Hi, we want a reception robot for lobbies and service halls: banks, town halls, hospital entrances. It drives itself, greets people, answers by voice and on a 27-inch portrait touchscreen, then walks them to the right desk at 1 m/s. Visitors stand or sit in a wheelchair, so the whole picture should lie between 0.45 and 1.25 m above the floor. Somebody will jab the screen with 30 N, and that mustn't rock it off its wheels.

The halls are indoors, with polished floors, wheelchair ramps up to 1:12 and door sills up to 15 mm. It has to pass a 650 mm door and turn round in an 800 mm passage. It must stop before a stair, even at full speed, and stay put if the power dies on a ramp. Keep it under 60 kg so that two people can load it. It should run 6 hours at an average of 80 W and refill overnight, within 8 hours. Our docks already exist: 24 V system, charging at 29 V and 4 A through two contacts 42 mm apart, 220 mm above the floor, with an infrared beacon midway between them.

The customers run these themselves and pay for the repairs, so their own caretaker should manage with ordinary keys. Changing a battery should take less than ten minutes. One person must be able to push a dead robot out of the way, even with a flat battery. We expect to sell about 300 a year. Parts and assembly should come to around €5,000 each, tooling included, so please be careful with anything that needs expensive tools. How you build it and who makes the pieces is up to you.

## Design

**What the hall asks of the machine**

I size drive, brakes and rockers at the 60 kg limit, which is 589 N. Four cases matter: gathering speed on a 1:12 ramp, a 15 mm sill, a stop before a stair, and a 30 N press near the top of the screen.

**1. Turning in a passage: drive wheels under the middle**

Two driven wheels stand 340 mm apart on the body's centre line, with castors in front and behind. The robot turns about its own middle and sweeps a circle of about 620 mm. An axle 170 mm further back would swing the nose through a radius of 275 + 170 = 445 mm, too much for the 800 mm passage.

**2. Keeping the tyres down: rockers, no springs**

On a rigid plate, at the foot of a 1:12 ramp, the front castors rise 155/12 = 13 mm and the drive wheels hang 7 mm clear. Sprung wheels would cure that, but even a soft 5 N/mm spring loses 35 N of about 105 N over those 7 mm.

Instead, each drive wheel shares a milled aluminium rocker with a rear castor. Both rockers turn on one 16 mm cross shaft, which also keeps the wheels in line. The body stands on that shaft and the two front castors.

- With the mass centre near the axle, each rocker carries about 190 N and each tyre about 105 N.
- The tyre runs 41 mm outboard of the rocker's middle, so the outer of its two flanged polymer bushes takes 95 + 105 × 41/17 = 348 N, or 348/(11 × 16) = 2 MPa.
- A tyre on a 15 mm sill turns the rocker 6.5° up against the body. Front castors on a sill at a ramp's foot turn it 6.7° down. Rubber stops allow 7° and 8°. A sill right at a ramp's crest would ask for about 9.6° up, so there the stop closes and a pair of castors lifts for a moment; the new running gear must have travel for that too.

**3. Wheel torque and brakes: bought hub motors**

To gain 0.5 m/s² on the ramp takes 49 + 30 = 79 N, or 2.8 N m per 140 mm wheel. The hub gives 4.5 N m rated and 13.5 N m peak. Climbing the sill takes 105 N × 43 mm = 4.5 N m for a moment and, from rest, a grip of 43/55 = 0.78 on its edge, which the new running gear must bring down. A geared motor in line with the axle would have 17 mm between its axis and the base plate, so one thicker than 34 mm would push the plate and the battery up. The hub needs none of that space, and a caretaker replaces it whole.

Each hub has a spring-applied 4 N m brake. The two give 8/0.07 = 114 N, against 49 N on the ramp.

**4. Seeing people, walls and stairs: one open slot**

A 20 mm slot runs round the body, 251 to 271 mm up. The laser scanner looks out through it over more than 210°. A window there would need cleaning and scratch; the open slot has none. The same slot lets out the loudspeakers' sound and the light of an acrylic ledge.

Five laser drop sensors also look through it, 55° from the upright. They meet the floor at least 400 mm beyond the leading castors. From 1 m/s the brakes stop 60 kg in 0.26 m, plus 0.05 m for a 50 ms reaction. On ramps the robot runs at 0.5 m/s. Ultrasonic sensors cover the back.

**5. A screen for standing and seated people**

The 336 × 598 mm picture leans back 15° toward a standing reader and spans 0.52 to 1.10 m above the floor. One 3 mm toughened glass covers the screen and an arc of 30 lamps.

The monitor sits on a 3 mm folded aluminium carrier. Two cheeks tie this to two 30 × 30 mm aluminium posts that stand on the base plate. A press at the picture's top edge tips the body about the rocker shaft with 29 N m. Without rockers and drive wheels the body weighs about 45 kg, and holds it with 441 N × 85 mm = 37 N m. Facing up a 1:12 ramp, the lever shrinks by about 30 mm and leaves only 24 N m. So two steel blocks of 2 kg each stand on the base plate above the front castors, and add 39 N × 263 mm = 10 N m. More steel would hold better, but the robot already comes to about 58 kg.

**6. Weight low down**

The base plate is 8 mm steel: ballast at the right height, and thick enough to tap, so there are no nuts to lose underneath. The decks above are 3 mm aluminium. The battery, 24 V and 25 Ah, lies between the wheels. Its 640 Wh (25.6 V nominal), used down to 20 %, give 6.4 h at 80 W, and 20 Ah return in 5 h at 4 A.

**7. Covers at 300 a year**

Injection moulds for shells a metre high would swallow the cost target. Hand-laid glass fibre needs little tooling but much sanding. I choose vacuum-formed ABS with a 4 mm wall, trimmed on a router and painted. This asks for a split at the widest line, 1° of draft from the seam and generous radii. The covers are a front shell, a rear shell, a lower bowl and a battery door, so a scuffed one is replaced without the others, though the front shell takes its bonded glass with it and the bowl its bonded sensors.

**8. A dead robot in the doorway**

A button on the back, 830 mm up, lifts the brakes while it is held. A separate primary pack feeds it: 24 V × 1.5 Ah = 36 Wh for two 8 W brakes, about two hours. A latching stop button sits at 1,080 mm. One channel tells the drives to stop; the other cuts their supply and closes the brakes 0.7 s later, without software.

**Making the pieces**

- Shells, bowl, door: vacuum-formed ABS.
- Base plate and castor pads: laser-cut steel, tapped.
- Ballast blocks: sawn from 50 mm square steel bar, tapped.
- Decks, carrier, cheeks: laser-cut 5052 aluminium, folded where needed.
- Battery hood and strap: 1.5 mm galvanised steel.
- Rockers: milled 6061; axle caps and pillars from bar; posts sawn from stock profile.
- Slot wall and ledge: laser-cut acrylic, the wall bent hot.
- Sensor bezel and dock-contact block: printed nylon.
- Speaker boxes: moulded ABS from a small single-cavity tool.
- Seam ribs and slot floor: laser-cut ABS; shell bosses: turned ABS.
- Charge contacts: turned brass, nickel plated.
- Face mask and speaker gaskets: cut foam.
- Power board and lamp board: FR4 circuit boards, reflow soldered.
- Bought: hub wheels, castors, shaft and supports, battery, monitor, glass, sensors, computers, fan.

**Cables**

The axles stand still, so no cable crosses an endlessly turning joint. Wheel cables leave through the hollow axles and keep a loop at each rocker. Power climbs one post and data the other. The rear shell and the bowl each end in one plug.

**Assembly**

1. Screw battery hood, ballast blocks, pillars, posts and shaft supports to the base plate.
2. Clamp the wheels in their rockers and slide these on to the shaft.
3. Lower the main deck with power board and scanner; test the drives.
4. Add slot floor, rim deck, middle deck, cheeks, top deck and screen.
5. Raise the bowl, plug it in through the battery opening, and fit the castors through its floor.
6. Fit the front shell, rear shell, battery and door.

For a battery change, undo two door screws and two strap screws, pull two plugs and slide the pack out by its handle. The rear shell comes off with six screws, a pull and one plug. A drive wheel is clamped by two M6 screws, but the bowl has to come down first, and the wheel's plugs are reached with the rear shell off.

**Tipping, sills, stairs and knocks come first**

The model that follows has none of the four changes named below: new running gear for sills, drop sensors that look further ahead, a wider stance and a contact edge. All four hold up its release.

**Check against the brief**

- Speed 1 m/s: met on level floors, at 136 rpm; 0.5 m/s on ramps.
- Picture between 0.45 and 1.25 m: met, 0.52 to 1.10 m.
- 30 N press: met on a level floor, 29 against 47 N m. Met facing up a 1:12 ramp by a thin margin, 29 against 24 + 10 = 34 N m; a mass centre 10 mm further back than estimated would use it up, so the first sample has to confirm it. Without the steel blocks, the front castors could lift there until the rockers meet their stops.
- 650 mm door: met, 562 mm wide; to be checked again with the wider skirt and contact edge.
- 800 mm passage: met, about 620 mm, or 620 + 88 = 708 mm if skirt and contact edge take all the width that the door allows.
- 1:12 ramp, driving and holding: met on torque, 2.8 of 4.5 N m and 49 of 114 N; grip to be tested. At 0.3, a damp polished ramp gives about 0.3 × 210 = 63 N. That holds the 49 N, but leaves 14 N of the 30 N for gathering speed, and a stop from 0.5 m/s takes over 7.5 J/14 N = 0.54 m. So the tyres must carry more of the weight here too.
- 15 mm sill: missed. The front castors need about 320 N to climb from rest, 57 N of it for the steel above them, more than the tyres can grip. A run-up doesn't help. The sill's edge meets a castor 30 mm ahead of its axle and 22.5 mm below, so each newton of the knock lifts with 22.5/30 = 0.75 N; but the body, its mass centre about 360 mm above the shaft and the castors 240 mm ahead of it, pitches forward and presses them down with 45/58 × 360/240 = 1.2 N. The running gear must be laid out again, with larger front wheels and more of the weight on the tyres, yet without losing its hold against the press; a trial chassis has to cross the sill first.
- Stop before a stair: missed on a damp polished floor. With full grip it takes 0.31 m against 0.40 m; to be tested on polished and black floors. As the stop shifts weight on to the front castors, the brakes need a grip of more than 114/210 = 0.54 from the tyres. A damp polished floor gives less: at 0.3 the stop takes 30 J/(0.3 × 210 N) + 0.05 m = 0.53 m. So the drop sensors must look further ahead; skid tests set how far.
- Under 60 kg: to be weighed. The pieces add up to 57 kg, 4 kg of it ballast, and cables and paint bring the estimate to about 58 kg. The larger front wheels, wider stance, skirt and contact edge have only the 2 kg left, so their weight must be worked out with them.
- 6 hours: met with a new pack, 6.4 h; once it has lost 6 % of its capacity, it must run below the 20 % or be changed. Refill in 8 hours: met, 5 h.
- Dock contacts: met, 42 mm apart and 220 mm up, with the infrared receiver between them. The contact edge must not meet the dock before they do, which has to be tried on one of the existing docks. The robot's contacts lie 4 mm inside the rear shell's edge, so the buyer must also tell us how far the dock's stand out.
- Battery change in ten minutes: to be tested.
- Pushing it dead: the separate supply lifts the brakes with a flat battery; the push that it takes is to be tested.
- Ordinary keys: met for covers, battery and drive wheels, which all have hexagon-socket screws.
- Answering by voice: not shown. Four microphones and two 5 W loudspeakers are in the model; how well they hear and are heard in a busy hall is to be tested.
- €5,000: not costed; pieces, tooling and assembly must be priced before release. Formed covers, stock profile, springless rockers and bought wheels serve it.

Two more weak spots remain. A sideways push of about 65 N at 1.1 m may tip it, an estimate to be tested; a wider stance doesn't fit inside the skirt, so both must grow toward the 650 mm door, by a width still to be worked out. The door leaves 44 mm a side, and even all of it adds only 569 N × 44 mm/1.1 m = 23 N, so push tests must show whether that is enough. There is also no bumper: contact is sensed only by a rise in the drives' current. A contact edge round the skirt must stop them at first touch, and takes some of the same width.

design.py (build123d, millimetres) builds the pieces and their assembly, and ends with product, the parts list, where each made piece names the folder of its shop programs. Part 1 of 3:

FILE: design.py
"""Self-driving reception robot: a formed capsule with a leaning 27-inch touchscreen on a two-wheel base with rockers."""

import functools
import math
from bisect import bisect
from itertools import accumulate

from build123d import *


# ---------------------------------------------------------------- skin
WALL, RIM_R, LEAN = 4, 10, 15
SEAM, DRAFT = 0.6, math.tan(math.radians(1))  # where the two shells meet at the sides
SKIRT_Z, SKIRT_R, BAND_LOW, BAND_HIGH = 28, 12, 251, 271
# The face: its origin is the middle of the screen; u across, v up the face, w out of it.
FACE = Plane((0, -140, 808), x_dir=(1, 0, 0), z_dir=(0, -math.cos(math.radians(LEAN)), math.sin(math.radians(LEAN))))
FRONT, REAR = (180, 360), (0, 180)
# Level sections: height, half width, then depth and fullness (0 an ellipse, 1 a square) of the front and of the rear.
BODY = (
    (230, 281, 277, 0.47, 275, 0.47),
    (271, 281, 275, 0.50, 275, 0.48),
    (340, 276, 266, 0.70, 274, 0.48),
    (420, 269, 266, 0.78, 273, 0.47),
    (540, 259, 276, 0.77, 271, 0.44),
    (700, 246, 329, 0.71, 269, 0.38),
    (850, 238, 393, 0.79, 266, 0.32),
    (1000, 230, 386, 0.76, 260, 0.27),
    (1098, 216, 345, 0.70, 243, 0.24),
    (1146, 199, 310, 0.62, 222, 0.22),
    (1186, 176, 268, 0.54, 194, 0.21),
    (1216, 150, 220, 0.46, 163, 0.20),
    (1247, 100, 142, 0.36, 107, 0.20),
    (1264, 52, 72, 0.28, 55, 0.20),
    (1270, 8, 11, 0.24, 8, 0.20),
)
HEIGHT = BODY[-1][0]
BOWL_WIDE, BOWL_DEEP = 280, 274
# Height, how far the wall is tucked in at the sides and at the ends, and fullness
BOWL_TUCK = ((18, 88, 92, 0.36), (32, 67, 57, 0.36), (55, 44, 22, 0.37), (90, 22, 9, 0.41), (140, 8, 6, 0.45), (200, 2.5, 2.5, 0.47), (251, 0, 0, 0.47), (290, -2, -2, 0.47))
BOWL = tuple((z, BOWL_WIDE - side, *(BOWL_DEEP - end, full) * 2) for z, side, end, full in BOWL_TUCK)
RIB_T, RIB_W, RIB_PLAY, RIB_BACK, RIB_RUN = 6, 22, 0.2, 1.5, (55, 1120)  # seam ribs: behind the seam, from and to along the side
CATCHES, CATCH_HOLE, CATCH_NECK, CATCH_BALL = (85, 420, 750, 1060), 10, 5, 6.2  # ball studs in grommets, along the side
CATCH_LIP, CATCH_LIP_L = 12, 2  # each grommet's lip, behind its rib

# Face panel, screen, lamps and camera
PANEL_QUARTER = ((0, 467), (84, 450), (126, 430), (157, 405), (178, 378), (199, 333), (211, 280), (218, 210), (222.5, 100), (224, 0))
PANEL_V, PANEL_T, MASK_T, REBATE, PANEL_PLAY = -10, 3, 0.5, 2.5, 1
SCREEN_W, SCREEN_H = 336, 598
DISPLAY_W, DISPLAY_H, DISPLAY_FRONT, DISPLAY_BACK, VESA, VESA_SCREW = 366, 628, -4.5, -34.5, (200, 200), 6  # open-frame monitor, VESA MIS-F
TOUCH_AT, TOUCH = (150, 280), (30, 50, 5)  # the touch sensor's controller, on the monitor's back
LAMP_V, LAMP_R, LAMP_STEP, LAMPS, LAMP_D = -448, 190, 4, 30, 4.2
LAMP_SLOT, LAMP_BOARD_W, PCB = 8, 20, 1.6
CAMERA_V, CAMERA_D = 465, 9
BOSS_D, BOSS_PILOT, BOSSES = 30, 12, [(u, v) for u in (-70, 70) for v in (-365, 365)]

# The band is an open slot, through which the scanner looks. Its ledge is a light guide, lit through its inner edge.
BAND_W, BAND_T, BAND_PLAY, STRIP = 45, 6, 1, (1.5, 5)
BAND_Z = BAND_LOW - BAND_T
SLOT_T, SLOT_Y, SLOT_WALL, SLOT_R, SLOT_WINDOW = 3, 45, (400, 300), 90, (330, 286)  # the slot's floor and back wall
FLOOR_Z = BAND_Z - SLOT_T
STRIP_WAYS = [(side * 216, side * 10) for side in (-1, 1)]

# Openings in the bowl
PORT_Z, PORT_W, PORT_H, PORT_FLOOR, PORT_BACK = 220, 77, 34, 267, 264
EYES, EYE_D, EYE_SCREW_X, EYE_BOSS = (-23, 4, 25), 12, 41, 10
SONAR_Z, SONAR_D = 172, 14
SONAR_NOSE, SONAR_L = WALL + 0.3, 21
REAR_SONARS = (50, 77, 103, 130)  # by their angle round the body: four cones of 60 degrees cover the 133 that the scanner can't see
LOOM_Z, BOWL_TIES = 197, (-70, -35, 0, 35, 60, 120)  # the bowl's leads are tied along its wall
CONTACT_X, CONTACT_D, CONTACT_H, CONTACT_L, CONTACT_RELIEF = 21, 18, 4, 14, (3.8, 2)  # dock contacts at the back
CONTACT_NUT = 4.7
TERMINAL_Y = PORT_BACK - CONTACT_NUT  # each terminal lies between two nuts, clear of the plastic
DOOR_Z, DOOR_W, DOOR_H, DOOR_R, DOOR_GAP = 141, 200, 100, 12, 1
DOOR_SCREWS = [(x, 257, DOOR_Z) for x in (-50, 50)]

# The back: seats are (x, y of the flat floor, z)
SEAT_D, SEAT_SLOPE, SEAT_R = 12, 33, 14
LOW_SCREWS = [(x, 264, 312) for x in (-70, 70)]
MID_SCREWS = [(x, 261, 484) for x in (-70, 70)]
TOP_SCREWS = [(x, 246, 978) for x in (-70, 70)]
REAR_SCREWS = LOW_SCREWS + MID_SCREWS + TOP_SCREWS
STOP_AT, STOP_SEAT = (0, 234, 1080), 44
SERVICE_AT, SERVICE_SEAT, SERVICE_X = (0, 264, 570), (96, 40), 30
RELEASE_AT, RELEASE_SEAT = (0, 262, 830), 24  # under the hand that pushes
CONTROLS = [STOP_AT, (-SERVICE_X, *SERVICE_AT[1:]), RELEASE_AT, (SERVICE_X, *SERVICE_AT[1:])]  # stop, main switch, brake release, charge socket
FAN_Z, FAN, FAN_T, FAN_HOLES = 922, 80, 25, 71.5
VENT_W, VENT_PITCH = 4, 10
MIC_Y, MIC_SQUARE, MIC_PORT = 48, 40, 3
# The microphones lie close under their ports, on the slope of the crown, which squeezes a foam boot on each
MIC_TILT, MIC_ALONG, MIC_STANDOFF, MIC_BOOT, MIC_SOCKET = 10, 26, 20, (12, MIC_PORT, 6), (10, 31)

# ---------------------------------------------------------------- running gear
WHEEL_D, WHEEL_W, TRACK, BRAKE_D, BRAKE_OUT = 140, 46, 340, 96, 12
AXLE_Z, AXLE_D, AXLE_FLATS, AXLE_BORE, AXLE_L = WHEEL_D / 2, 15, 12, 7.5, 30
# Each carriage is a rocker, with a drive wheel on its front arm and a rear castor on the other; both turn on one cross shaft.
CARRIAGE_X, CARRIAGE_W, PIVOT_Y, PIVOT_Z = 129, 28, 85, 60
DROOP, BUMP = 8, 7
SHAFT_D, SHAFT_THREAD, END_PLAY, END_WASHER, SLEEVE = 16, 24, 0.6, (24, 8.4, 2), (22, 16.2, 20)
BUSH_D, BUSH_L, BUSH_COLLAR = 18, 11, (24, 1)
SUPPORT_W, SUPPORT_FOOT, SUPPORT_HOLES, SUPPORT_BODY, SUPPORT_SCREW = 16, (48, 8), 38, (25, 44), 39  # SK16
SUPPORT_X = CARRIAGE_X - CARRIAGE_W / 2 - BUSH_COLLAR[1] - END_PLAY / 2 - SLEEVE[2] - SUPPORT_W / 2
SUPPORT_SCREWS = [(side * SUPPORT_X, PIVOT_Y + end * SUPPORT_HOLES / 2) for side in (-1, 1) for end in (-1, 1)]
STOP_WASHER, DROOP_Y, BUMP_Y = (24, 6.5, 3), -46, 48  # rubber stops, on the base plate and under it
CLAMP_L, CLAMP_GAP, CLAMP_SCREW, CAP_W, CAP_T, CHANNEL_W, LEAD_IN = 44, 0.5, 15, 20, 12, AXLE_D + 0.05, 0.4
ARM_H, PAD_SCREW = 18, 15
FRONT_CASTOR, REAR_CASTOR = (92, -175), (CARRIAGE_X, 170)
CASTORS = [(side * x, y) for x, y in (FRONT_CASTOR, REAR_CASTOR) for side in (-1, 1)]
CASTOR_D, TRAIL, CASTOR_PLATE, CASTOR_T, CASTOR_HOLES = 75, 20, (68, 52), 3, (54, 38)
ARCHES = [arch for arch in ((126, 30), (142, 50)) for _ in (-1, 1)]  # each castor's opening in the bowl, and how far it runs up the tucked wall

# ---------------------------------------------------------------- frame
BASE_Z, BASE_T, BASE_R = 87, 8, 235  # thick enough for a diameter of thread under every screw
BASE_TOP = BASE_Z + BASE_T
SHEET, BEND_R = 3, 4  # decks, cheeks and carrier
MAIN_Z, MAIN_R, MID_Z, MID_R, MID_FRONT, TOP_Z, TOP_R = 199, 232, 460, 235, -150, 1000, 195
RIM_Z, RIM_PLAY, RIM_WINDOW = 275, 1.5, (170, 220)  # the rim deck roofs the slot, and backs the shells' lower edge
POST, POST_X, POST_Y, POST_CORE = 30, 105, 75, 6.8
POSTS = [(x, POST_Y) for x in (-POST_X, POST_X)]
PIN_D, PIN_L, PIN_OUT, CHEEK_PIN_Z, DECK_PIN_Z = 5, 30, 6, 800, MID_Z - 2.5  # pins in the posts set the heights of cheeks and middle deck
OUTRIGGER_Y, OUTRIGGER, TAIL = 88, (184, 24), (88, 136)  # the plate's arm between wheel and rear castor: reach and width; its tail: half width, and where it begins
PILLAR_D, PILLARS = 16, [(side * x, y) for side in (-1, 1) for x, y in ((175, -120), (156, OUTRIGGER_Y))]
BALLAST, BALLAST_SCREW, BALLASTS = (102, 50, 50), 43, [(side * FRONT_CASTOR[0], -178) for side in (-1, 1)]  # above the front castors; its screws pass beside their plates
BALLAST_SCREWS = [(x + end * BALLAST_SCREW, y) for x, y in BALLASTS for end in (-1, 1)]
SPACERS = [(0, -160), (0, 160), *[(side * x, y) for side in (-1, 1) for x, y in ((155, -95), (174, OUTRIGGER_Y))]]
COLUMNS, FLOOR_FEET = [(x, y) for x in (-180, 180) for y in (-5, 95)], [(x, -180) for x in (-100, 100)]
DROPS, DROP_TILT, DROP_ROOT, DROP_HOLE, DROP_TAB, DROP_L = (240, 270, 300, 120, 60), 55, 60, 17, (26, 28), (14, 40)
BRACKET, BRACKET_T, BRACKET_HOLE = 35, 4, 20
BRACKET_SCREWS = [(x, y - POST / 2 - BRACKET_HOLE) for x, y in POSTS]
CARRIER_W, CARRIER_L, CARRIER_FLANGE, CARRIER_NECK, NECK_W, MIC_TAB = 2 * POST_X + POST, 770, 32, 453, 80, 40
CHEEK_VS, CHEEK_W, CHEEK_ZS = (-240, 150), -56, (650, 950)
BATTERY, BATTERY_REAR, BATTERY_PLUG = (150, 300, 90), 221, (58, 83)  # its plugs, for power and for its gauge, and its handle are behind the door, above the strap
HOOD_T, HOOD_PLAY, HOOD_FOOT, HOOD_SCREWS, STRAP_X = 1.5, 0.5, 26, [(x, y) for x in (-89, 89) for y in (-40, 122)], 89
GLIDE, GLIDE_X, GLIDE_Y = (0.5, 270, 40), 50, 75  # it slides on slick tape, under it and at its sides
FOAM_PAD, PAD_GAP = (76, 3, 20), 2  # in front and under the strap, each squeezed by a third
STRAP_Y = BATTERY_REAR + PAD_GAP
WAY_D = 30  # cable ways
FRONT_WAY_Y, BOWL_WAY = -99, (95, 150)
BASE_WAYS = [(x, FRONT_WAY_Y) for x in (-55, 55)]
MAIN_WAYS = [*BASE_WAYS, (0, FRONT_WAY_Y), BOWL_WAY]
TIES, TIE_LOOP = [(-1, 620), (-1, 760), (1, 760)], (19.5, 5)  # side and height on the posts
SHELL_TIES = ((500, 135), (730, 135))  # on the rear shell: along the side, and round the body
WAY_Y = POST_Y + TIE_LOOP[1]
MID_WAYS = [(-70, WAY_Y), (70, WAY_Y)]
TOP_WAYS = [*MID_WAYS, (105, 135)]
COUPLING_Y, COUPLING, COUPLING_H = 170, (24, 12), (14, 20)  # where the rear shell's leads are unplugged, on the middle deck
BOWL_PLUG, PLUG_TAB = (92, 205, 174), (24, 40)  # where the bowl's leads are unplugged: on a tab of the main deck, which faces the battery door
RESERVE, RESERVE_Y, RESERVE_HOLES = (72, 72, 20), 120, 84  # the pack that lifts the brakes of a dead robot
RESERVE_SCREWS = [(side * RESERVE_HOLES / 2, RESERVE_Y) for side in (-1, 1)]
# The loudspeakers sit on grilles in the rim deck, and speak toward the guest through the slot. Each has a sealed box of 0.3 l behind it.
SPEAKERS, SPEAKER_HOLES, SPEAKER_H, GRILLE, GRILLE_PITCH = [(x, -128) for x in (-183, 183)], 43, 26, (28, 40, 44, 44, 40, 28), 7
BOX_D, BOX_H, BOX_WALL, BOX_DRAFT, BOX_RIM, BOX_LUG_R, BOX_LUG = 84, 74, 2.5, 2, (92, 2.5), 52, (10, 4.5)
GASKET_T, GASKET_FITTED = 3, 2
STANDOFF = 10
BOARD, BOARD_Y = (170, 190), 33
BOARD_HOLES = [(x, y) for x in (-79, 79) for y in (-89, 0, 89)] + [(0, -52), (0, 66)]
BOARD_POSTS = [(x, y + BOARD_Y) for x, y in BOARD_HOLES]
LIDAR_Y, LIDAR_D, LIDAR_HOLES = -160, 60, 50
RESISTOR_Y, RESISTOR_HOLES = -135, 72
NAV_Y, NAV_HOLES = -60, (144, 70)
ANDROID_Y, ANDROID_HOLES = 135, (120, 70)
AMP_AT, AMP_HOLES = (-102, 135), 40
ANTENNAS = [(x, 50) for x in (-160, 160)]
# Sockets on the power board: x, y on the board and height
SOCKETS = {
    "left wheel": (-65, -84, 12), "battery": (0, -84, 16), "right wheel": (65, -84, 12), "left hub": (-76, -56, 10), "resistor": (0, -38, 13), "right hub": (76, -56, 10),
    "drop 1": (-78, -32, 7), "gauge": (-78, -16, 6), "front band": (-78, 14, 7), "lamps": (-78, 28, 7), "drop 4": (-78, 48, 7),
    "drop 2": (78, -32, 7), "drop 3": (78, -16, 7), "rear band": (78, 14, 7), "link": (78, 34, 6), "bowl": (78, 53, 6), "drop 5": (78, 72, 7),
    "display": (-62, 86, 11), "android": (-46, 86, 11), "nav": (-30, 86, 11), "service": (0, 84, 13), "dock": (50, 86, 12), "reserve": (0, 40, 10),
}

CLEAR = {3: 3.4, 4: 4.5, 5: 5.5, 6: 6.6, 8: 9}
PITCH = {3: 0.5, 4: 0.7, 5: 0.8, 6: 1, 8: 1.25}
CLINCH = {4: (5.4, 7.9, 2), 5: (6.4, 8.7, 2), 6: (8.7, 11, 4)}  # hole, body, height
STANDOFF_HOLE = {3: 4.2, 4: 7.1}
HEADS = {"ISO7380": {3: (5.7, 1.65), 4: (7.6, 2.2), 5: (9.5, 2.75), 6: (10.5, 3.3)}, "ISO4762": {4: (7, 4), 5: (8.5, 5), 6: (10, 6), 8: (13, 8)}, "TAPPING": {2.9: (5.5, 2.4), 4.8: (9.1, 4)}}
X, Y, Z = Vector(1, 0, 0), Vector(0, 1, 0), Vector(0, 0, 1)
LOW, HIGH = (Align.CENTER, Align.CENTER, Align.MIN), (Align.CENTER, Align.CENTER, Align.MAX)


# ================================================================ shared shapes
def at(point, way=Z, across=None):
    return Plane(point, x_dir=across, z_dir=way).location


def on_face(u, v, w):
    return FACE.from_local_coords((u, v, w))


def square(wide, deep=None, centre=(0, 0)):
    return [(centre[0] + i * wide / 2, centre[1] + j * (deep or wide) / 2) for i in (-1, 1) for j in (-1, 1)]


def half_section(*points):
    with BuildSketch(Plane.XZ) as section:
        Polygon(*points, align=None)
    return section.sketch


def drill(d, places, depth=None):
    with Locations(*places):
        Hole(d / 2, depth)


def tap(d, places, depth):
    """Blind threads, each with three pitches of tap drill below it."""
    with Locations(*places):
        Cylinder(d / 2, depth, align=HIGH, mode=Mode.SUBTRACT)
        Cylinder((d - PITCH[d]) / 2, depth + 3 * PITCH[d], align=HIGH, mode=Mode.SUBTRACT)


def flange(edge, out, toward, width, length, t=SHEET, r=BEND_R, angle=90):
    """A bend and its leg. edge: the middle of the sheet's edge, on the face that lies inside the bend."""
    plane = Plane(edge, x_dir=out, z_dir=out.cross(toward))
    spot = lambda radius, a, on=0: Vector(0, r) + Vector(on, -radius).rotate(Axis.Z, a)
    with BuildPart() as leg:
        with BuildSketch(plane):
            with BuildLine():
                for radius in (r, r + t):
                    ThreePointArc(spot(radius, 0), spot(radius, angle / 2), spot(radius, angle))
                Line(spot(r, 0), spot(r + t, 0))
                Polyline(spot(r, angle), spot(r, angle, length), spot(r + t, angle, length), spot(r + t, angle))
            make_face()
        extrude(amount=width / 2, both=True)
    return leg.part


@functools.cache
def batten(rows):
    """The length along the side to each row, and how a batten laid through the rows bends there."""
    run = [0, *accumulate(math.dist(a[:2], b[:2]) for a, b in zip(rows, rows[1:]))]
    bend = [[0] * len(rows[0]) for _ in rows]
    for k in list(range(1, len(rows) - 1)) * 30:
        g, h = run[k] - run[k - 1], run[k + 1] - run[k]
        bend[k] = [(6 * ((c - b) / h - (b - a) / g) - g * p - h * q) / (2 * (g + h)) for a, b, c, p, q in zip(*rows[k - 1:k + 2], bend[k - 1], bend[k + 1])]
    return run, bend


def skin_point(rows, along, turn, half):
    """A point of the outer skin; each half leans away from the seam by the draft."""
    run, bend = batten(rows)
    k = min(max(bisect(run, along) - 1, 0), len(rows) - 2)
    h = run[k + 1] - run[k]
    t = (along - run[k]) / h
    z, wide, *sides = ((1 - t) * a + t * b - h * h * t * (1 - t) * ((2 - t) * p + (1 + t) * q) / 6 for a, b, p, q in zip(*rows[k:k + 2], *bend[k:k + 2]))
    deep, full = sides[:2] if half == FRONT else sides[2:]
    turn = math.radians(turn)
    r = math.sqrt(2 / (1 + math.sqrt(1 - full * math.sin(2 * turn) ** 2)))
    y = deep * r * math.sin(turn)
    return Vector((wide + {FRONT: DRAFT, REAR: -DRAFT, None: 0}[half] * y) * r * math.cos(turn), y, z)


def under_skin(rows, along, turn, half, depth):
    p = skin_point(rows, along, turn, half)
    out = (skin_point(rows, along, turn + 0.001, half) - p).cross(skin_point(rows, along + 0.01, turn, half) - p)
    return p - out.normalized() * depth


def level_section(rows, along, half, depth):
    (start, end), count = half or (0, 360), 24 if half else 40
    z, points = under_skin(rows, along, start, half, depth).Z, []
    for k in range(count + bool(half)):
        turn, s = start + (end - start) * k / count, along
        for _ in range(5 if depth else 0):
            a, b = (under_skin(rows, s + step, turn, half, depth).Z for step in (0, 0.1))
            s += 0.1 * (z - a) / (b - a)
        p = under_skin(rows, s, turn, half, depth)
        points.append(Vector(p.X, 0 if half and k in (0, count) else p.Y, z))
    edge = Edge.make_spline(points, periodic=not half, parameters=list(range(count + 1)))
    return Face(Wire([edge, Edge.make_line(points[-1], points[0])] if half else [edge]))


@functools.cache
def skin(rows, half=None, depth=0):
    """The solid that lies so deep under the skin."""
    length = batten(rows)[0][-1]
    count = round(length / 25)
    with BuildPart() as body:
        loft([level_section(rows, length * k / count, half, depth) for k in range(count + 1)])
    return body.part


def seat(place, size, depth):
    """A formed recess in the back: a flat floor, round or oblong, with sloping sides."""
    grow, rise = depth * math.tan(math.radians(SEAT_SLOPE / 2)), 7 + size[1] / 2
    with BuildPart() as recess:
        for lift in (0, rise):
            more = 2 * (grow + lift / math.tan(math.radians(SEAT_SLOPE)))
            with BuildSketch(Plane(Vector(place) + Y * (lift - depth), x_dir=X, z_dir=Y)):
                if size[0] == size[1]:
                    Circle((size[0] + more) / 2)
                else:
                    SlotOverall(size[0] + more, size[1] + more)
        loft(ruled=True)
    return recess.part


@functools.cache
def front_form(depth=0, low=BAND_HIGH, rim=RIM_R):
    with BuildPart() as form:
        add(skin(BODY, FRONT, depth))
        split(bisect_by=FACE.offset(-depth), keep=Keep.BOTTOM)
        fillet(form.faces().filter_by(FACE).sort_by(SortBy.AREA)[-1].edges(), rim - depth)
        split(bisect_by=Plane.XY.offset(low))
    return form.part


@functools.cache
def rear_form(depth=0, low=BAND_HIGH):
    seats = [(p, (SEAT_D, SEAT_D)) for p in REAR_SCREWS] + [(STOP_AT, (STOP_SEAT, STOP_SEAT)), (SERVICE_AT, SERVICE_SEAT), (RELEASE_AT, (RELEASE_SEAT, RELEASE_SEAT))]
    with BuildPart() as form:
        add(skin(BODY, REAR, depth))
        split(bisect_by=Plane.XY.offset(low))
        add([seat(place, size, depth) for place, size in seats], mode=Mode.SUBTRACT)
        back = form.faces().filter_by(GeomType.BSPLINE).sort_by(SortBy.AREA)[-1]
        fillet([edge for rim in back.inner_wires() for edge in rim.edges()], SEAT_R - depth)
    return form.part


@functools.cache
def bowl_form(depth=0, high=BAND_LOW):
    with BuildPart() as form:
        add(skin(BOWL, None, depth))
        split(bisect_by=Plane.XY.offset(SKIRT_Z + depth))
        fillet(form.faces().sort_by(Axis.Z)[0].edges(), SKIRT_R - depth)
        split(bisect_by=Plane.XY.offset(high), keep=Keep.BOTTOM)
    return form.part


@functools.cache
def door_form(depth=0):
    with BuildPart() as form:
        add(skin(BOWL, None, depth))
        with Locations((0, 250, DOOR_Z)):
            Box(DOOR_W + 40, 100, DOOR_H + 30, mode=Mode.INTERSECT)
        add([seat(place, (SEAT_D, SEAT_D), depth) for place in DOOR_SCREWS], mode=Mode.SUBTRACT)
    return form.part


def hollowed(outer, inner, *openings):
    """The wall between two forms, closed by a rim on each plane where it is open."""
    on = lambda form, plane: [f for f in form.faces().filter_by(plane) if abs(plane.to_local_coords(f.center()).Z) < 0.001]
    rims = [f for plane in openings for f in on(outer, plane)[0].cut(*on(inner, plane)).faces()]
    mouths = [f for form in (outer, inner) for plane in openings for f in on(form, plane)]
    return Solid(Shell([f for form in (outer, inner) for f in form.faces() if f not in mouths] + rims))


def panel_outline(grow=0):
    with BuildSketch() as outline:
        with BuildLine():
            Spline(*PANEL_QUARTER, tangents=((1, 0), (0, -1)))
            mirror(about=Plane.XZ)
            mirror(about=Plane.YZ)
        make_face()
        if grow:
            offset(amount=grow)
    return outline.sketch.moved(Pos(0, PANEL_V))


def lamp_arc(width, more=0):
    half = LAMP_STEP * (LAMPS - 1) / 2 + more
    with BuildSketch() as arc:
        SlotArc(Edge.make_circle(LAMP_R, Plane((0, LAMP_V + LAMP_R)), 270 - half, 270 + half), width)
    return arc.sketch


def lamp_places():
    return [Vector(0, LAMP_V + LAMP_R) + Vector(0, -LAMP_R).rotate(Axis.Z, LAMP_STEP * (k - (LAMPS - 1) / 2)) for k in range(LAMPS)]


def wall_point(rows, z, turn, depth):
    """The point so deep under the skin, where the wall is nearly upright."""
    run, k = batten(rows)[0], bisect([row[0] for row in rows], z)
    along = run[k] - (run[k] - run[k - 1]) * (rows[k][0] - z) / (rows[k][0] - rows[k - 1][0])
    return under_skin(rows, along, turn, None if rows is BOWL else FRONT if turn > 180 else REAR, depth)


def under_wall(rows, z, turn, depth):
    """That point, seen from above."""
    p = wall_point(rows, z, turn, depth)
    return Vector(p.X, p.Y)


def on_bowl(z, turn, depth=0):
    """A plane so deep under the bowl's skin; it faces outward."""
    return Plane(wall_point(BOWL, z, turn, depth), z_dir=wall_point(BOWL, z, turn, 0) - wall_point(BOWL, z, turn, 1))


def wall_plan(rows, z, depth):
    with BuildSketch() as plan:
        with BuildLine():
            Spline(*[under_wall(rows, z, turn, depth) for turn in range(5, 360, 10)], periodic=True)
        make_face()
    return plan.sketch


def band_plan(inset, width):
    """The front half of a ring that lies so far inside the ledge's outer edge."""
    with BuildSketch() as plan:
        add(wall_plan(BOWL, FLOOR_Z, WALL + BAND_PLAY + inset))
        add(wall_plan(BOWL, FLOOR_Z, WALL + BAND_PLAY + inset + width), mode=Mode.SUBTRACT)
        split(bisect_by=Plane.XZ.offset(SEAM / 2))
    return plan.sketch


# ================================================================ shells and face
def front_windows():
    with BuildSketch() as windows:
        RectangleRounded(SCREEN_W + 8, SCREEN_H + 8, 5)
        add(lamp_arc(LAMP_SLOT))
        with Locations((0, CAMERA_V)):
            Circle(CAMERA_D / 2)
        with Locations(*BOSSES):
            Circle(BOSS_PILOT / 2)
    return windows.sketch


def make_front_shell():
    with BuildPart() as shell:
        add(hollowed(front_form(), front_form(WALL), Plane.XZ, Plane.XY.offset(BAND_HIGH)))
        split(bisect_by=Plane.XZ.offset(SEAM / 2))
        extrude(FACE.offset(-REBATE) * panel_outline(PANEL_PLAY), 2 * REBATE, dir=FACE.z_dir, mode=Mode.SUBTRACT)
        extrude(FACE.offset(1) * front_windows(), WALL + 1.5, dir=-FACE.z_dir, mode=Mode.SUBTRACT)
    return shell.part


def rear_windows():
    """In x and z: the fan's vents, and the holes for the controls."""
    with BuildSketch() as windows:
        with Locations((0, FAN_Z)), GridLocations(0, VENT_PITCH, 1, 8):
            SlotOverall(FAN - 4, VENT_W)
        for (x, _, z), d in zip(CONTROLS, (22.5, 19.5, 12.5, 16.5)):
            with Locations((x, z)):
                Circle(d / 2)
    return windows.sketch


def make_rear_shell():
    with BuildPart() as shell:
        add(hollowed(rear_form(), rear_form(WALL), Plane.XZ, Plane.XY.offset(BAND_HIGH)))
        split(bisect_by=Plane.XZ.offset(-SEAM / 2), keep=Keep.BOTTOM)
        extrude(Plane.XZ.offset(-200) * rear_windows(), 100, dir=Y, mode=Mode.SUBTRACT)
        drill(CLEAR[4], [at(p, Y) for p in REAR_SCREWS], 10)
        drill(MIC_PORT, [(x, y, HEIGHT) for x, y in square(MIC_SQUARE, centre=(0, MIC_Y))], 20)  # microphone ports
    return shell.part


def wheel_openings():
    """For the tyre, the brake outside it, and the axle's cap, whose screws a key reaches from below."""
    with BuildSketch() as openings:
        for x, length in ((TRACK / 2, WHEEL_D), (TRACK / 2 + BRAKE_OUT, BRAKE_D), (CARRIAGE_X + CARRIAGE_W / 2, CLAMP_L + 16)):
            with Locations((-x, 0), (x, 0)):
                RectangleRounded(WHEEL_W + 8, length, 10)
    return openings.sketch


def bowl_windows(half):
    """In x and z: the port, with the sonar's hole in front and the battery door at the back."""
    with BuildSketch() as windows:
        with Locations((0, PORT_Z)):
            SlotOverall(PORT_W, PORT_H)
        with Locations((0, SONAR_Z if half == FRONT else DOOR_Z)):
            Circle(SONAR_D / 2) if half == FRONT else RectangleRounded(DOOR_W, DOOR_H, DOOR_R)
    return windows.sketch


def make_bowl():
    with BuildPart() as bowl:
        add(hollowed(bowl_form(), bowl_form(WALL), Plane.XY.offset(BAND_LOW)))
        extrude(Plane.XY * wheel_openings(), AXLE_Z, dir=Z, mode=Mode.SUBTRACT)
        for centre, (d, up) in zip(CASTORS, ARCHES):
            with Locations(centre):
                Cylinder(d / 2, SKIRT_Z + up, align=LOW, mode=Mode.SUBTRACT)
        drill(SONAR_D, [on_bowl(PORT_Z, turn, -1).location for turn in REAR_SONARS], WALL + 2)
        for half, way in ((FRONT, -Y), (REAR, Y)):
            extrude(Plane.XZ * bowl_windows(half), BOWL_DEEP + 5, dir=way, mode=Mode.SUBTRACT)
        drill(CLEAR[4], [(x, y, SKIRT_Z + WALL) for x, y in SPACERS], WALL + 1)
    return bowl.part


def door_outline():
    with BuildSketch() as outline:
        with Locations((0, DOOR_Z)):
            RectangleRounded(DOOR_W - 2 * DOOR_GAP, DOOR_H - 2 * DOOR_GAP, DOOR_R - DOOR_GAP)
    return outline.sketch


def make_battery_door():
    with BuildPart() as door:
        extrude(Plane.XZ.offset(-210) * door_outline(), 70, dir=Y)
        add(door_form(), mode=Mode.INTERSECT)
        add(door_form(WALL), mode=Mode.SUBTRACT)
        drill(CLEAR[4], [at(p, Y) for p in DOOR_SCREWS], 10)
    return door.part


def catch_places():
    return [under_skin(BODY, s, 0, REAR, WALL + RIB_W / 2) for s in CATCHES]


def make_seam_rib():
    """A flange, bonded along each edge of both shells. Ball studs in the rear pair find grommets in the front pair, and draw the edges into line."""
    first, last = RIB_RUN
    stations = [first + (last - first) * k / 60 for k in range(61)]
    edges = [[(p.X, p.Z) for s in stations for p in [under_skin(BODY, s, 0, REAR, depth)]] for depth in (WALL + RIB_PLAY, WALL + RIB_W)]
    with BuildPart() as rib:
        with BuildSketch():
            with BuildLine():
                for edge in edges:
                    Spline(*edge)
                for k in (0, -1):
                    Line(edges[0][k], edges[1][k])
            make_face()
        extrude(amount=RIB_T / 2, both=True)
        drill(CATCH_HOLE, [(p.X, p.Z) for p in catch_places()])
    return rib.part


def make_face_panel():
    """One sheet of toughened glass over screen and lamps, with the touch sensor on its back."""
    with BuildPart() as panel:
        extrude(panel_outline(), PANEL_T, dir=Z)
    return panel.part


def make_face_mask():
    """Black foam tape, sticky on both sides: it bonds and seals the glass in its rebate, and hides all but screen and lamps."""
    with BuildPart() as mask:
        with BuildSketch():
            add(panel_outline())
            RectangleRounded(SCREEN_W + 1, SCREEN_H + 1, 1.5, mode=Mode.SUBTRACT)
            with Locations(*lamp_places()):
                Circle(LAMP_D / 2, mode=Mode.SUBTRACT)
        extrude(amount=MASK_T)
    return mask.part


def make_band_arc():
    with BuildPart() as band:
        extrude(band_plan(0, BAND_W), BAND_T, dir=Z)
    return band.part


def make_slot_floor():
    """The bowl's lid: it backs the bowl's rim, and throws the ledge's light upward."""
    with BuildPart() as floor:
        with BuildSketch():
            add(wall_plan(BOWL, FLOOR_Z, WALL + BAND_PLAY))
            with Locations((0, SLOT_Y)):
                RectangleRounded(*SLOT_WINDOW, SLOT_R - 10, mode=Mode.SUBTRACT)
        extrude(amount=SLOT_T)
        drill(LIDAR_D + 4, [(0, LIDAR_Y)])
        drill(CLEAR[4], COLUMNS + FLOOR_FEET)
        drill(14, STRIP_WAYS)
    return floor.part


SLOT_WALL_H = RIM_Z - BAND_Z - 0.5


def make_slot_wall():
    """Half of the wall that shuts the slot behind the scanner, whose field stays over 210 degrees. It takes the ledge's glow."""
    wide, deep = SLOT_WALL
    with BuildPart() as wall:
        with BuildSketch():
            RectangleRounded(wide, deep, SLOT_R)
            RectangleRounded(wide - 2 * SLOT_T, deep - 2 * SLOT_T, SLOT_R - SLOT_T, mode=Mode.SUBTRACT)
            split(bisect_by=Plane.XZ.offset(SEAM / 2))
        extrude(amount=SLOT_WALL_H)
    return wall.part


@functools.cache
def port_plug():
    """What fills the port in the bowl's front, with a flange that is bonded inside the wall."""
    with BuildPart() as plug:
        with BuildSketch(Plane((0, -PORT_BACK, PORT_Z), x_dir=X, z_dir=-Y)):
            RectangleRounded(PORT_W + 19, PORT_H + 8, 8)
        extrude(amount=12)
        add(skin(BOWL, None, WALL + 0.1), mode=Mode.INTERSECT)
        with BuildSketch(Plane((0, -PORT_BACK, PORT_Z), x_dir=X, z_dir=-Y)):
            SlotOverall(PORT_W - 0.6, PORT_H - 0.6)
        extrude(amount=12)
        add(skin(BOWL), mode=Mode.INTERSECT)
        for y, less in ((PORT_FLOOR, 10), (PORT_FLOOR + 7, 1.5)):
            with BuildSketch(Plane((0, -y, PORT_Z), x_dir=X, z_dir=-Y)):
                SlotOverall(PORT_W - less, PORT_H - less)
        loft(ruled=True, mode=Mode.SUBTRACT)
    return plug.part


def make_sensor_bezel():
    with BuildPart() as bezel:
        add(port_plug())
        with Locations(*[at((x, -PORT_BACK, PORT_Z), Y) for x in (-EYE_SCREW_X, EYE_SCREW_X)]):
            Cylinder(4, EYE_BOSS, align=LOW)
        drill(2.3, [at((x, EYE_BOSS - PORT_BACK, PORT_Z), Y) for x in (-EYE_SCREW_X, EYE_SCREW_X)], 9)
        drill(EYE_D, [at((x, -PORT_FLOOR - 1, PORT_Z), -Y) for x in EYES], 6)
    return bezel.part


def make_contact_block():
    with BuildPart() as block:
        add(port_plug())
        drill(CLEAR[5], [at((x, -PORT_FLOOR, PORT_Z), -Y) for x in (-CONTACT_X, CONTACT_X)], 6)
        drill(8.3, [at((0, -PORT_FLOOR, PORT_Z), -Y)], 6)
    return block.part


def make_charge_contact():
    with BuildPart() as contact:
        Cylinder(CONTACT_D / 2, CONTACT_H, align=LOW)
        chamfer(contact.edges().sort_by(Axis.Z)[-1], 1)
        Cylinder(2.5, CONTACT_L, align=HIGH)
        chamfer(contact.edges().sort_by(Axis.Z)[0], 0.6)
        add(make_ring(6, *CONTACT_RELIEF).moved(Pos(0, 0, -CONTACT_RELIEF[1])), mode=Mode.SUBTRACT)
    return contact.part


BOSS_L, PILOT_D, PILOT_L, INSERT_D, INSERT_HOLE = -DISPLAY_BACK - WALL, BOSS_PILOT - 0.1, WALL - REBATE - 0.1, 5, 12


def make_shell_boss():
    """Its pilot stands in a hole that is routed with the screen's window."""
    with BuildPart() as boss:
        Cylinder(PILOT_D / 2, BOSS_L + PILOT_L, align=HIGH)
        chamfer(boss.edges().sort_by(Axis.Z)[0], 0.3)
        Cylinder(BOSS_D / 2, BOSS_L, align=HIGH)
        chamfer(boss.edges().sort_by(Axis.Z)[-1], 1)
        Hole(INSERT_D / 2, INSERT_HOLE)
    return boss.part


# ================================================================ frame
CASTOR_SCREWS = [p for c in CASTORS for p in square(*CASTOR_HOLES, c)]


def base_taps():
    """Thread: where it lies in the base plate."""
    return {4: SPACERS + [(x, RESISTOR_Y) for x in (-RESISTOR_HOLES / 2, RESISTOR_HOLES / 2)], 5: CASTOR_SCREWS[:8] + HOOD_SCREWS + SUPPORT_SCREWS}


def make_base_plate():
    inner, outer, far, stop = CARRIAGE_X - CARRIAGE_W / 2 - 5, CARRIAGE_X + CARRIAGE_W / 2, BASE_R + 10, STOP_WASHER[0] / 2 + 2
    wheel, behind = OUTRIGGER_Y - OUTRIGGER[1] / 2, OUTRIGGER_Y + OUTRIGGER[1] / 2
    # On each side, from front to back: room for the wheel and the carriage's head, the outrigger, room for the rear arm and its castor
    bay = [(far, -wheel), (outer, -wheel), (outer, DROOP_Y + stop), (inner, DROOP_Y + stop), (inner, BUMP_Y - stop), (outer, BUMP_Y - stop), (outer, wheel),
           (OUTRIGGER[0], wheel), (OUTRIGGER[0], behind), (inner, behind), (inner, TAIL[1]), TAIL, (TAIL[0], far), (far, far)]
    with BuildPart() as plate:
        with BuildSketch():
            Circle(BASE_R)
            with Locations(*CASTORS[:2]):
                RectangleRounded(*[size + 10 for size in CASTOR_PLATE], 10)
            for side in (-1, 1):
                Polygon(*[(side * x, y) for x, y in bay[::-side]], align=None, mode=Mode.SUBTRACT)
            fillet(vertices().filter_by(lambda v: v.Y > -wheel - 1), 4)
        extrude(amount=BASE_T)
        for d, places in ((CLEAR[6], PILLARS + BALLAST_SCREWS), (CLEAR[8], POSTS), (WAY_D, BASE_WAYS), *base_taps().items()):
            drill(d, places)
    return plate.part


def post_holes():
    with BuildSketch() as holes:
        with Locations(*POSTS):
            RectangleRounded(POST + 1, POST + 1, 1.5)
    return holes.sketch


def tab_notch(width):
    """Room for a tab whose bend starts at the origin, toward +x, with a relief on each side."""
    with BuildSketch() as notch:
        Rectangle(80, width + SHEET, align=(Align.MIN, Align.CENTER))
        with Locations(*[(39, side * (width + SHEET) / 2) for side in (-1, 1)]):
            SlotOverall(78 + 4 * SHEET, SHEET)
    return notch.sketch


def make_main_deck():
    root = Vector(BOWL_PLUG[0], BOWL_PLUG[1] - SHEET - BEND_R)
    with BuildPart() as deck:
        with BuildSketch():
            Circle(MAIN_R)
            add([post_holes(), at(root, Z, Y) * tab_notch(PLUG_TAB[0])], mode=Mode.SUBTRACT)
            with Locations((0, 172)):
                SlotOverall(140, 60, mode=Mode.SUBTRACT)  # air way
        extrude(amount=SHEET)
        add(flange(root, Y, -Z, *PLUG_TAB))
        with Locations(Vector(BOWL_PLUG) - Z * MAIN_Z):
            Box(COUPLING[1] + 0.2, 3 * SHEET, COUPLING[0] + 0.2, mode=Mode.SUBTRACT)
        drill(CLEAR[6], PILLARS)
        drill(CLEAR[4], COLUMNS + FLOOR_FEET)
        drill(CLINCH[6][0], BRACKET_SCREWS)
        drill(STANDOFF_HOLE[3], BOARD_POSTS)
        drill(CLEAR[3], square(LIDAR_HOLES, centre=(0, LIDAR_Y)))
        drill(WAY_D, MAIN_WAYS)
    return deck.part


SHELL_STANDOFF = 20
RIM_WALL, MID_WALL, TOP_WALL = (screws[0][1] - WALL - SHELL_STANDOFF for screws in (LOW_SCREWS, MID_SCREWS, TOP_SCREWS))  # front faces of the decks' rear flanges
RIM_TAB, MID_TAB, TOP_TAB = 170, 180, 220


def drop_tabs():
    """Each sensor's tab: its root on the rim deck, the way out, and where the sensor sits, facing away from the floor."""
    tilt = math.radians(DROP_TILT)
    for turn in DROPS:
        root = under_wall(BODY, RIM_Z, turn, DROP_ROOT)
        out = (under_wall(BODY, RIM_Z, turn, 0) - root).normalized()
        up, back = out * math.cos(tilt) + Z * math.sin(tilt), Z * math.cos(tilt) - out * math.sin(tilt)
        yield root, out, Plane(root + Z * (SHEET + BEND_R) - back * BEND_R + up * DROP_HOLE, x_dir=out.cross(Z), z_dir=back)


BOX_LUGS = [Vector(0, BOX_LUG_R).rotate(Axis.Z, 120 * k) for k in range(3)]
BOX_SCREWS = [(x + lug.X, y + lug.Y) for x, y in SPEAKERS for lug in BOX_LUGS]
SPEAKER_SCREWS = [p for centre in SPEAKERS for p in square(SPEAKER_HOLES, centre=centre)]


def make_rim_deck():
    tabs = [(root, out, DROP_TAB[0]) for root, out, _ in drop_tabs()] + [(Y * (RIM_WALL - BEND_R), Y, RIM_TAB)]
    with BuildPart() as deck:
        with BuildSketch():
            add(wall_plan(BODY, RIM_Z + SHEET, WALL + RIM_PLAY))
            add([at(root, Z, out) * tab_notch(width) for root, out, width in tabs], mode=Mode.SUBTRACT)
            for k, length in enumerate(GRILLE):
                with Locations(*[(x, y + GRILLE_PITCH * (k - (len(GRILLE) - 1) / 2)) for x, y in SPEAKERS]):
                    SlotOverall(length, VENT_W, mode=Mode.SUBTRACT)
            add(post_holes(), mode=Mode.SUBTRACT)
            with Locations((0, BOARD_Y)):
                RectangleRounded(*RIM_WINDOW, 10, mode=Mode.SUBTRACT)  # over the fuses and plugs
        extrude(amount=SHEET)
        drill(LIDAR_D + 4, [(0, LIDAR_Y)])
        drill(CLEAR[4], COLUMNS)
        drill(3, SPEAKER_SCREWS + BOX_SCREWS)
        for root, out, place in drop_tabs():
            add(flange(root + Z * SHEET, out, Z, *DROP_TAB, angle=DROP_TILT))
            drill(12.5, [place.location], SHEET)
        add(flange((0, RIM_WALL - BEND_R, SHEET), Y, Z, RIM_TAB, 42))
        drill(STANDOFF_HOLE[4], [at((x, RIM_WALL + SHEET, z - RIM_Z), Y) for x, _, z in LOW_SCREWS], SHEET)
    return deck.part


def make_speaker_box():
    """A cup over the loudspeaker's back. Its three lugs stand on the deck, so that its rim squeezes the gasket by a third; the lead is sealed in its hole."""
    with BuildPart() as box:
        with BuildSketch(Plane.XY.offset(GASKET_FITTED)):
            Circle(BOX_D / 2)
        extrude(amount=BOX_H - GASKET_FITTED, taper=BOX_DRAFT)
        fillet(box.edges().sort_by(Axis.Z)[-1], 10)
        offset(amount=-BOX_WALL, openings=box.faces().sort_by(Axis.Z)[0])
        with BuildSketch(Plane.XY.offset(GASKET_FITTED)):
            Circle(BOX_RIM[0] / 2)
            with PolarLocations(BOX_LUG_R / 2, len(BOX_LUGS), 90):
                Rectangle(BOX_LUG_R, BOX_LUG[0])
            Circle((BOX_D - BOX_WALL) / 2, mode=Mode.SUBTRACT)
        extrude(amount=BOX_RIM[1])
        with Locations(*BOX_LUGS):
            Cylinder(BOX_LUG[0] / 2, BOX_LUG[1], align=LOW)
        drill(CLEAR[3], BOX_LUGS)
        drill(2.7, [(0, 0)])
    return box.part


def make_box_gasket():
    return make_ring(BOX_RIM[0], BOX_D - 2 * BOX_WALL, GASKET_T)


def make_middle_deck():
    with BuildPart() as deck:
        with BuildSketch():
            Circle(MID_R)
            split(bisect_by=Plane.XZ.offset(-MID_FRONT), keep=Keep.BOTTOM)
            split(bisect_by=Plane.XZ.offset(-215))
            Rectangle(MID_TAB, MID_WALL - BEND_R, align=(Align.CENTER, Align.MIN))
            add(post_holes(), mode=Mode.SUBTRACT)
            with Locations((-160, -40), (160, -40), (-110, 150), (110, 150)):
                Circle(32, mode=Mode.SUBTRACT)  # air ways
            with Locations((0, COUPLING_Y)):
                Rectangle(COUPLING[0] + 0.2, COUPLING[1] + 0.2, mode=Mode.SUBTRACT)
        extrude(amount=SHEET)
        drill(CLINCH[6][0], BRACKET_SCREWS)
        drill(CLINCH[4][0], square(*NAV_HOLES, (0, NAV_Y)) + RESERVE_SCREWS)
        drill(WAY_D, MID_WAYS)
        add(flange((0, MID_WALL - BEND_R, SHEET), Y, Z, MID_TAB, 30))
        drill(STANDOFF_HOLE[4], [at((x, MID_WALL + SHEET, z - MID_Z), Y) for x, _, z in MID_SCREWS], SHEET)
    return deck.part


AMP_SCREWS = [(AMP_AT[0], AMP_AT[1] + y) for y in (-AMP_HOLES / 2, AMP_HOLES / 2)]

def make_top_deck():
    on_wall = lambda places: [at((x, TOP_WALL + SHEET, z - TOP_Z), Y) for x, z in places]
    with BuildPart() as deck:
        with BuildSketch():
            Circle(TOP_R)
            split(bisect_by=Plane.XZ.offset(-10), keep=Keep.BOTTOM)
            Polygon((-TOP_TAB / 2, 100), (TOP_TAB / 2, 100), (TOP_TAB / 2, TOP_WALL - BEND_R), (-TOP_TAB / 2, TOP_WALL - BEND_R), align=None)
        extrude(amount=SHEET)
        drill(CLEAR[8], POSTS)
        drill(STANDOFF_HOLE[3], square(*ANDROID_HOLES, (0, ANDROID_Y)) + AMP_SCREWS)
        drill(CLEAR[6], ANTENNAS)
        drill(WAY_D, TOP_WAYS)
        add(flange((0, TOP_WALL - BEND_R, 0), Y, -Z, TOP_TAB, TOP_Z - FAN_Z + FAN / 2 + 4))
        drill(STANDOFF_HOLE[4], on_wall((x, z) for x, _, z in TOP_SCREWS), SHEET)
        drill(FAN - 4, on_wall([(0, FAN_Z)]), SHEET)
        drill(CLEAR[5], on_wall(square(FAN_HOLES, centre=(0, FAN_Z))), SHEET)
    return deck.part


def post_section():
    """30 x 30 profile with 8 mm slots."""
    slot = [(4.1, 15), (4.1, 12.8), (8.25, 12.8), (8.25, 10.5), (3.75, 6)]
    with BuildSketch() as section:
        RectangleRounded(POST, POST, 2)
        with PolarLocations(0, 4):
            Polygon(*[(-x, y) for x, y in slot], *slot[::-1], align=None, mode=Mode.SUBTRACT)
        Circle(POST_CORE / 2, mode=Mode.SUBTRACT)
    return section.sketch


POST_L, POST_THREAD = TOP_Z - BASE_TOP, 22


def make_mast_post():
    with BuildPart() as post:
        extrude(post_section(), POST_L)
        for place in (at((0, 0, 0)), at((0, 0, POST_L), -Z)):
            with Locations(place):
                Cylinder(4, POST_THREAD, align=LOW, mode=Mode.SUBTRACT)
        drill(PIN_D, [at((0, 0, CHEEK_PIN_Z - BASE_TOP), X), at((0, 0, DECK_PIN_Z - BASE_TOP), Y)])
    return post.part


PILLAR_L, PILLAR_THREAD = MAIN_Z - BASE_TOP, 15


def make_pillar():
    with BuildPart() as pillar:
        Cylinder(PILLAR_D / 2, PILLAR_L, align=LOW)
        chamfer(pillar.edges().filter_by(GeomType.CIRCLE), 0.5)
        tap(6, [at((0, 0, PILLAR_L)), at((0, 0, 0), -Z)], PILLAR_THREAD)
    return pillar.part


def make_ballast():
    """It keeps the front castors down when somebody presses the screen on a ramp."""
    with BuildPart() as ballast:
        Box(*BALLAST, align=LOW)
        tap(6, [at((x, 0, 0), -Z) for x in (-BALLAST_SCREW, BALLAST_SCREW)], 12)
    return ballast.part


CARRIER_BACK = DISPLAY_BACK - SHEET
MIC_UP = Z.rotate(Axis.X, -MIC_TILT)
MIC_SEAT = at(on_face(0, CARRIER_NECK, CARRIER_BACK - BEND_R), MIC_UP, X) * Pos(0, MIC_ALONG, BEND_R)  # underside of the carrier's tab, below the ring's middle
MIC_SCREWS = [(x, 0) for x in (-26, 26)]


def make_display_carrier():
    """In the face's own axes; its holes take VESA MIS-F 200 x 200, M6."""
    web, level = CARRIER_W - 2 * (SHEET + BEND_R), FACE.location.inverse()
    with BuildPart() as carrier:
        with BuildSketch(Plane.XY.offset(CARRIER_BACK)):
            Rectangle(web, CARRIER_L)
            Rectangle(NECK_W, CARRIER_NECK, align=(Align.CENTER, Align.MIN))
            with Locations((0, -230), (0, -50), (0, 130), (0, 280)):
                RectangleRounded(140, 120, 20, mode=Mode.SUBTRACT)
        extrude(amount=SHEET)
        drill(CLEAR[VESA_SCREW], square(*VESA))
        drill(CLEAR[4], BOSSES)
        for side in (-1, 1):
            add(flange((side * web / 2, 0, CARRIER_BACK), X * side, -Z, CARRIER_L - 60, CARRIER_FLANGE - SHEET - BEND_R))
            drill(CLINCH[5][0], [at((side * CARRIER_W / 2, v, CHEEK_W), X * side) for v in CHEEK_VS], SHEET)
        add(flange((0, CARRIER_NECK, CARRIER_BACK), Y, -Z, NECK_W, MIC_TAB, angle=90 - LEAN + MIC_TILT))
        drill(STANDOFF_HOLE[3], [level * MIC_SEAT * Pos(x, y, SHEET) for x, y in MIC_SCREWS], SHEET + 1)
    return carrier.part


def make_cheek():
    """In y and z: ties the carrier to a post."""
    flat = lambda v, w: (on_face(0, v, w).Y, on_face(0, v, w).Z)
    (low, high), (foot, head), back = CHEEK_VS, CHEEK_ZS, POST_Y + POST / 2
    with BuildPart() as cheek:
        with BuildSketch():
            Polygon(flat(low - 22, CHEEK_W + 14), (back, foot - 22), (back, head + 22), flat(high + 20, CHEEK_W + 14), align=None)
            fillet(vertices(), 8)
            with BuildSketch(mode=Mode.SUBTRACT):
                Polygon(flat(low + 25, CHEEK_W - 24), (back - 40, foot + 6), (back - 40, head - 30), flat(high - 10, CHEEK_W - 24), align=None)
                fillet(vertices(), 12)
        extrude(amount=SHEET)
        drill(CLEAR[5], [flat(v, CHEEK_W) for v in CHEEK_VS])
        drill(CLEAR[6], [(POST_Y, z) for z in CHEEK_ZS])
        drill(PIN_D + 0.3, [(POST_Y, CHEEK_PIN_Z)])
    return cheek.part


HOOD_X, HOOD_Z = BATTERY[0] / 2 + GLIDE[0] + HOOD_PLAY, GLIDE[0] + BATTERY[2] + HOOD_PLAY
HOOD_FRONT, HOOD_REAR, HOOD_PITCH = BATTERY_REAR - BATTERY[1] - PAD_GAP + HOOD_T, STRAP_Y - 2 * HOOD_T, 70


def make_battery_hood():
    """The battery slides into it from behind, up to the tab in front."""
    t, front, rear = HOOD_T, HOOD_FRONT, HOOD_REAR
    with BuildPart() as hood:
        with BuildSketch(Plane((0, (front + rear) / 2, HOOD_Z))):
            Rectangle(2 * (HOOD_X - t), rear - front)
            with GridLocations(0, HOOD_PITCH, 1, 4):
                SlotOverall(110, 45, mode=Mode.SUBTRACT)
        extrude(amount=t)
        add(flange((0, front, HOOD_Z), -Y, -Z, 80, 25, t, t))
        for side in (-1, 1):
            add(flange((side * (HOOD_X - t), (front + rear) / 2, HOOD_Z), X * side, -Z, rear - front, HOOD_Z - 3 * t, t, t))
            add(flange((side * (HOOD_X + t), rear, DOOR_Z - BASE_TOP), Y, X * side, 36, 19, t, t))
            drill(CLINCH[4][0], [at((side * STRAP_X, STRAP_Y, DOOR_Z - BASE_TOP), Y)], t)
        for x, y in HOOD_SCREWS:
            side = math.copysign(1, x)
            add(flange((side * (HOOD_X + t), y, 2 * t), -Z, X * side, HOOD_FOOT, 19, t, t))
            drill(CLEAR[5], [(x, y, t)], t)
    return hood.part


def make_battery_strap():
    with BuildPart() as strap:
        with BuildSketch():
            RectangleRounded(2 * STRAP_X + 16, 36, 5)
        extrude(amount=HOOD_T)
        drill(CLEAR[4], [(-STRAP_X, 0), (STRAP_X, 0)])
        drill(STANDOFF_HOLE[4], [(x, 0) for x, _, _ in DOOR_SCREWS])
    return strap.part


# ================================================================ suspension
CLAMP_Z, CLAMP_THREAD, ARM_TOP, HEAD_TOP, PIVOT_R = AXLE_Z + CLAMP_GAP - AXLE_FLATS / 2, 14, BASE_TOP + ARM_H, 128, 16
PAD_TAPS = {5: square(*CASTOR_HOLES), 6: [(0, -PAD_SCREW), (0, PAD_SCREW)]}
PAD_SCREWS = [REAR_CASTOR[1] + y for _, y in PAD_TAPS[6]]


def rocked(y, z, angle):
    """The point of the carriage that comes to y, z when its wheel has risen by the angle."""
    p = Vector(y - PIVOT_Y, z - PIVOT_Z).rotate(Axis.Z, angle)
    return PIVOT_Y + p.X, PIVOT_Z + p.Y


def carriage_outline():
    """In y and z. The beam runs under the base plate, from the axle past the pivot, and rises behind it to the castor.
    The head overhangs the plate in front. Head and beam each meet their rubber stop flat."""
    pad = [REAR_CASTOR[1] + end * CASTOR_PLATE[1] / 2 for end in (-1, 1)]
    bump = [rocked(BUMP_Y + y, BASE_Z - STOP_WASHER[2], BUMP) for y in (14, -18)]
    droop = [rocked(DROOP_Y + y, BASE_TOP + STOP_WASHER[2], -DROOP) for y in (-17, 18)]
    knee = (PIVOT_Y + 5, PIVOT_Z - 20)
    with BuildSketch() as outline:
        Polygon((-CLAMP_L / 2, CLAMP_Z), (CLAMP_L / 2 + 6, CLAMP_Z), knee, (pad[0] - 5, BASE_TOP), (pad[1] + 4, BASE_TOP), (pad[1] + 4, ARM_TOP), (pad[0] - 12, ARM_TOP),
                (PIVOT_Y + 17, PIVOT_Z + 19), *bump, (-8, HEAD_TOP), (droop[0][0], HEAD_TOP), *droop, align=None)
        fillet(vertices().filter_by(lambda v: v.X > droop[0][0] + 1 and v.Y > AXLE_Z), 6)
        fillet(vertices().sort_by(Axis.Y)[0], PIVOT_R)
        fillet(vertices().group_by(Axis.X)[0], 3)
    return outline.sketch


def make_wheel_carriage():
    """The rocker, the same for both sides; its origin lies on the floor under the axle."""
    with BuildPart() as carriage:
        extrude(Plane.YZ * carriage_outline(), CARRIAGE_W / 2, both=True)
        with Locations((0, 0, AXLE_Z + AXLE_FLATS / 2)):
            Box(CARRIAGE_W, CHANNEL_W, AXLE_FLATS, align=HIGH, mode=Mode.SUBTRACT)  # takes the axle by its flats
        tap(6, [at((0, y, CLAMP_Z), -Z) for y in (-CLAMP_SCREW, CLAMP_SCREW)], CLAMP_THREAD)
        with Locations(*[at((side * CARRIAGE_W / 2, PIVOT_Y, PIVOT_Z), X * side) for side in (-1, 1)]):
            CounterSinkHole(BUSH_D / 2, BUSH_D / 2 + LEAD_IN, CARRIAGE_W, 90)  # H7, for the flanged bushes
        drill(CLEAR[6], [(0, y, ARM_TOP) for y in PAD_SCREWS], ARM_H)
    return carriage.part


def make_castor_pad():
    """Takes a rear castor's plate under the carriage's arm; it is cut from the base plate's offcut."""
    with BuildPart() as pad:
        with BuildSketch():
            RectangleRounded(*[size + 2 for size in CASTOR_PLATE], 7)
        extrude(amount=BASE_T)
        for d, places in PAD_TAPS.items():
            drill(d, places)
    return pad.part


def make_axle_cap():
    with BuildPart() as cap:
        Box(CLAMP_L, CAP_W, CAP_T, align=HIGH)
        drill(CLEAR[6], [(-CLAMP_SCREW, 0), (CLAMP_SCREW, 0)])
    return cap.part


# ================================================================ boards
def make_power_board():
    with BuildPart() as board:
        with BuildSketch():
            RectangleRounded(*BOARD, 4)
        extrude(amount=PCB)
        drill(3.2, BOARD_HOLES)
    return board.part


def make_lamp_board():
    with BuildPart() as board:
        extrude(lamp_arc(LAMP_BOARD_W, 3), PCB)
    return board.part


# Hub wheel, about its own axis
HUB_SHOULDER = TRACK / 2 - CARRIAGE_X - CARRIAGE_W / 2
HUB_BEARINGS = (-22, 21)


def make_hub_stator():
    """Hollow axle with two flats, spider and an 18-tooth core."""
    with BuildPart() as stator:
        revolve(half_section((AXLE_BORE / 2, -HUB_SHOULDER - AXLE_L), (AXLE_D / 2, -HUB_SHOULDER - AXLE_L), (AXLE_D / 2, -HUB_SHOULDER), (8.5, -HUB_SHOULDER), (8.5, -12), (11, -12), (11, -1),
                             (25, -1), (25, -8), (31, -8), (31, 12), (25, 12), (25, 3), (11, 3), (11, 21), (8.5, 21), (8.5, 31), (AXLE_BORE / 2, 31)), Axis.Z)
        with BuildSketch(Plane.XY.offset(-8)):
            with PolarLocations(39, 18):
                Rectangle(17, 5)
            with PolarLocations(48, 18):
                Rectangle(2, 14)
        extrude(amount=20)
        with Locations(*[(0, side * (AXLE_FLATS / 2 + 2), -HUB_SHOULDER) for side in (-1, 1)]):
            Box(AXLE_D, 4, AXLE_L, align=HIGH, mode=Mode.SUBTRACT)
        with Locations((0, 0, -8)), PolarLocations(28, 3):
            Cylinder(2, 5, align=HIGH)
    return stator.part


def make_hub_winding():
    with BuildPart() as winding:
        with Locations((0, 0, 2)), PolarLocations(39.5, 18):
            Box(13, 10.5, 26)
            Box(13, 5, 20, mode=Mode.SUBTRACT)
        add(make_ring(68, 64, 2).moved(Pos(0, 0, 13)))
    return winding.part


def make_hub_drive():
    """Servo drive and magnetic encoder."""
    with BuildPart() as drive:
        add(make_ring(92, 46, PCB).moved(Pos(0, 0, -13 - PCB)))
        with Locations((0, 0, -13 - PCB)), PolarLocations(37, 6):
            Box(9, 10, 2.3, align=HIGH)
    return drive.part


def make_hub_brake():
    """Springs clamp the rotor's friction disc between armature and end plate, until the coil draws the armature back."""
    with BuildPart() as brake:
        revolve(half_section((25, 12), (31, 12), (31, 16), (44, 16), (44, 30), (23, 30), (23, 28), (42.5, 28), (42.5, 26), (22.5, 26), (22.5, 16), (25, 16)), Axis.Z)
    return brake.part
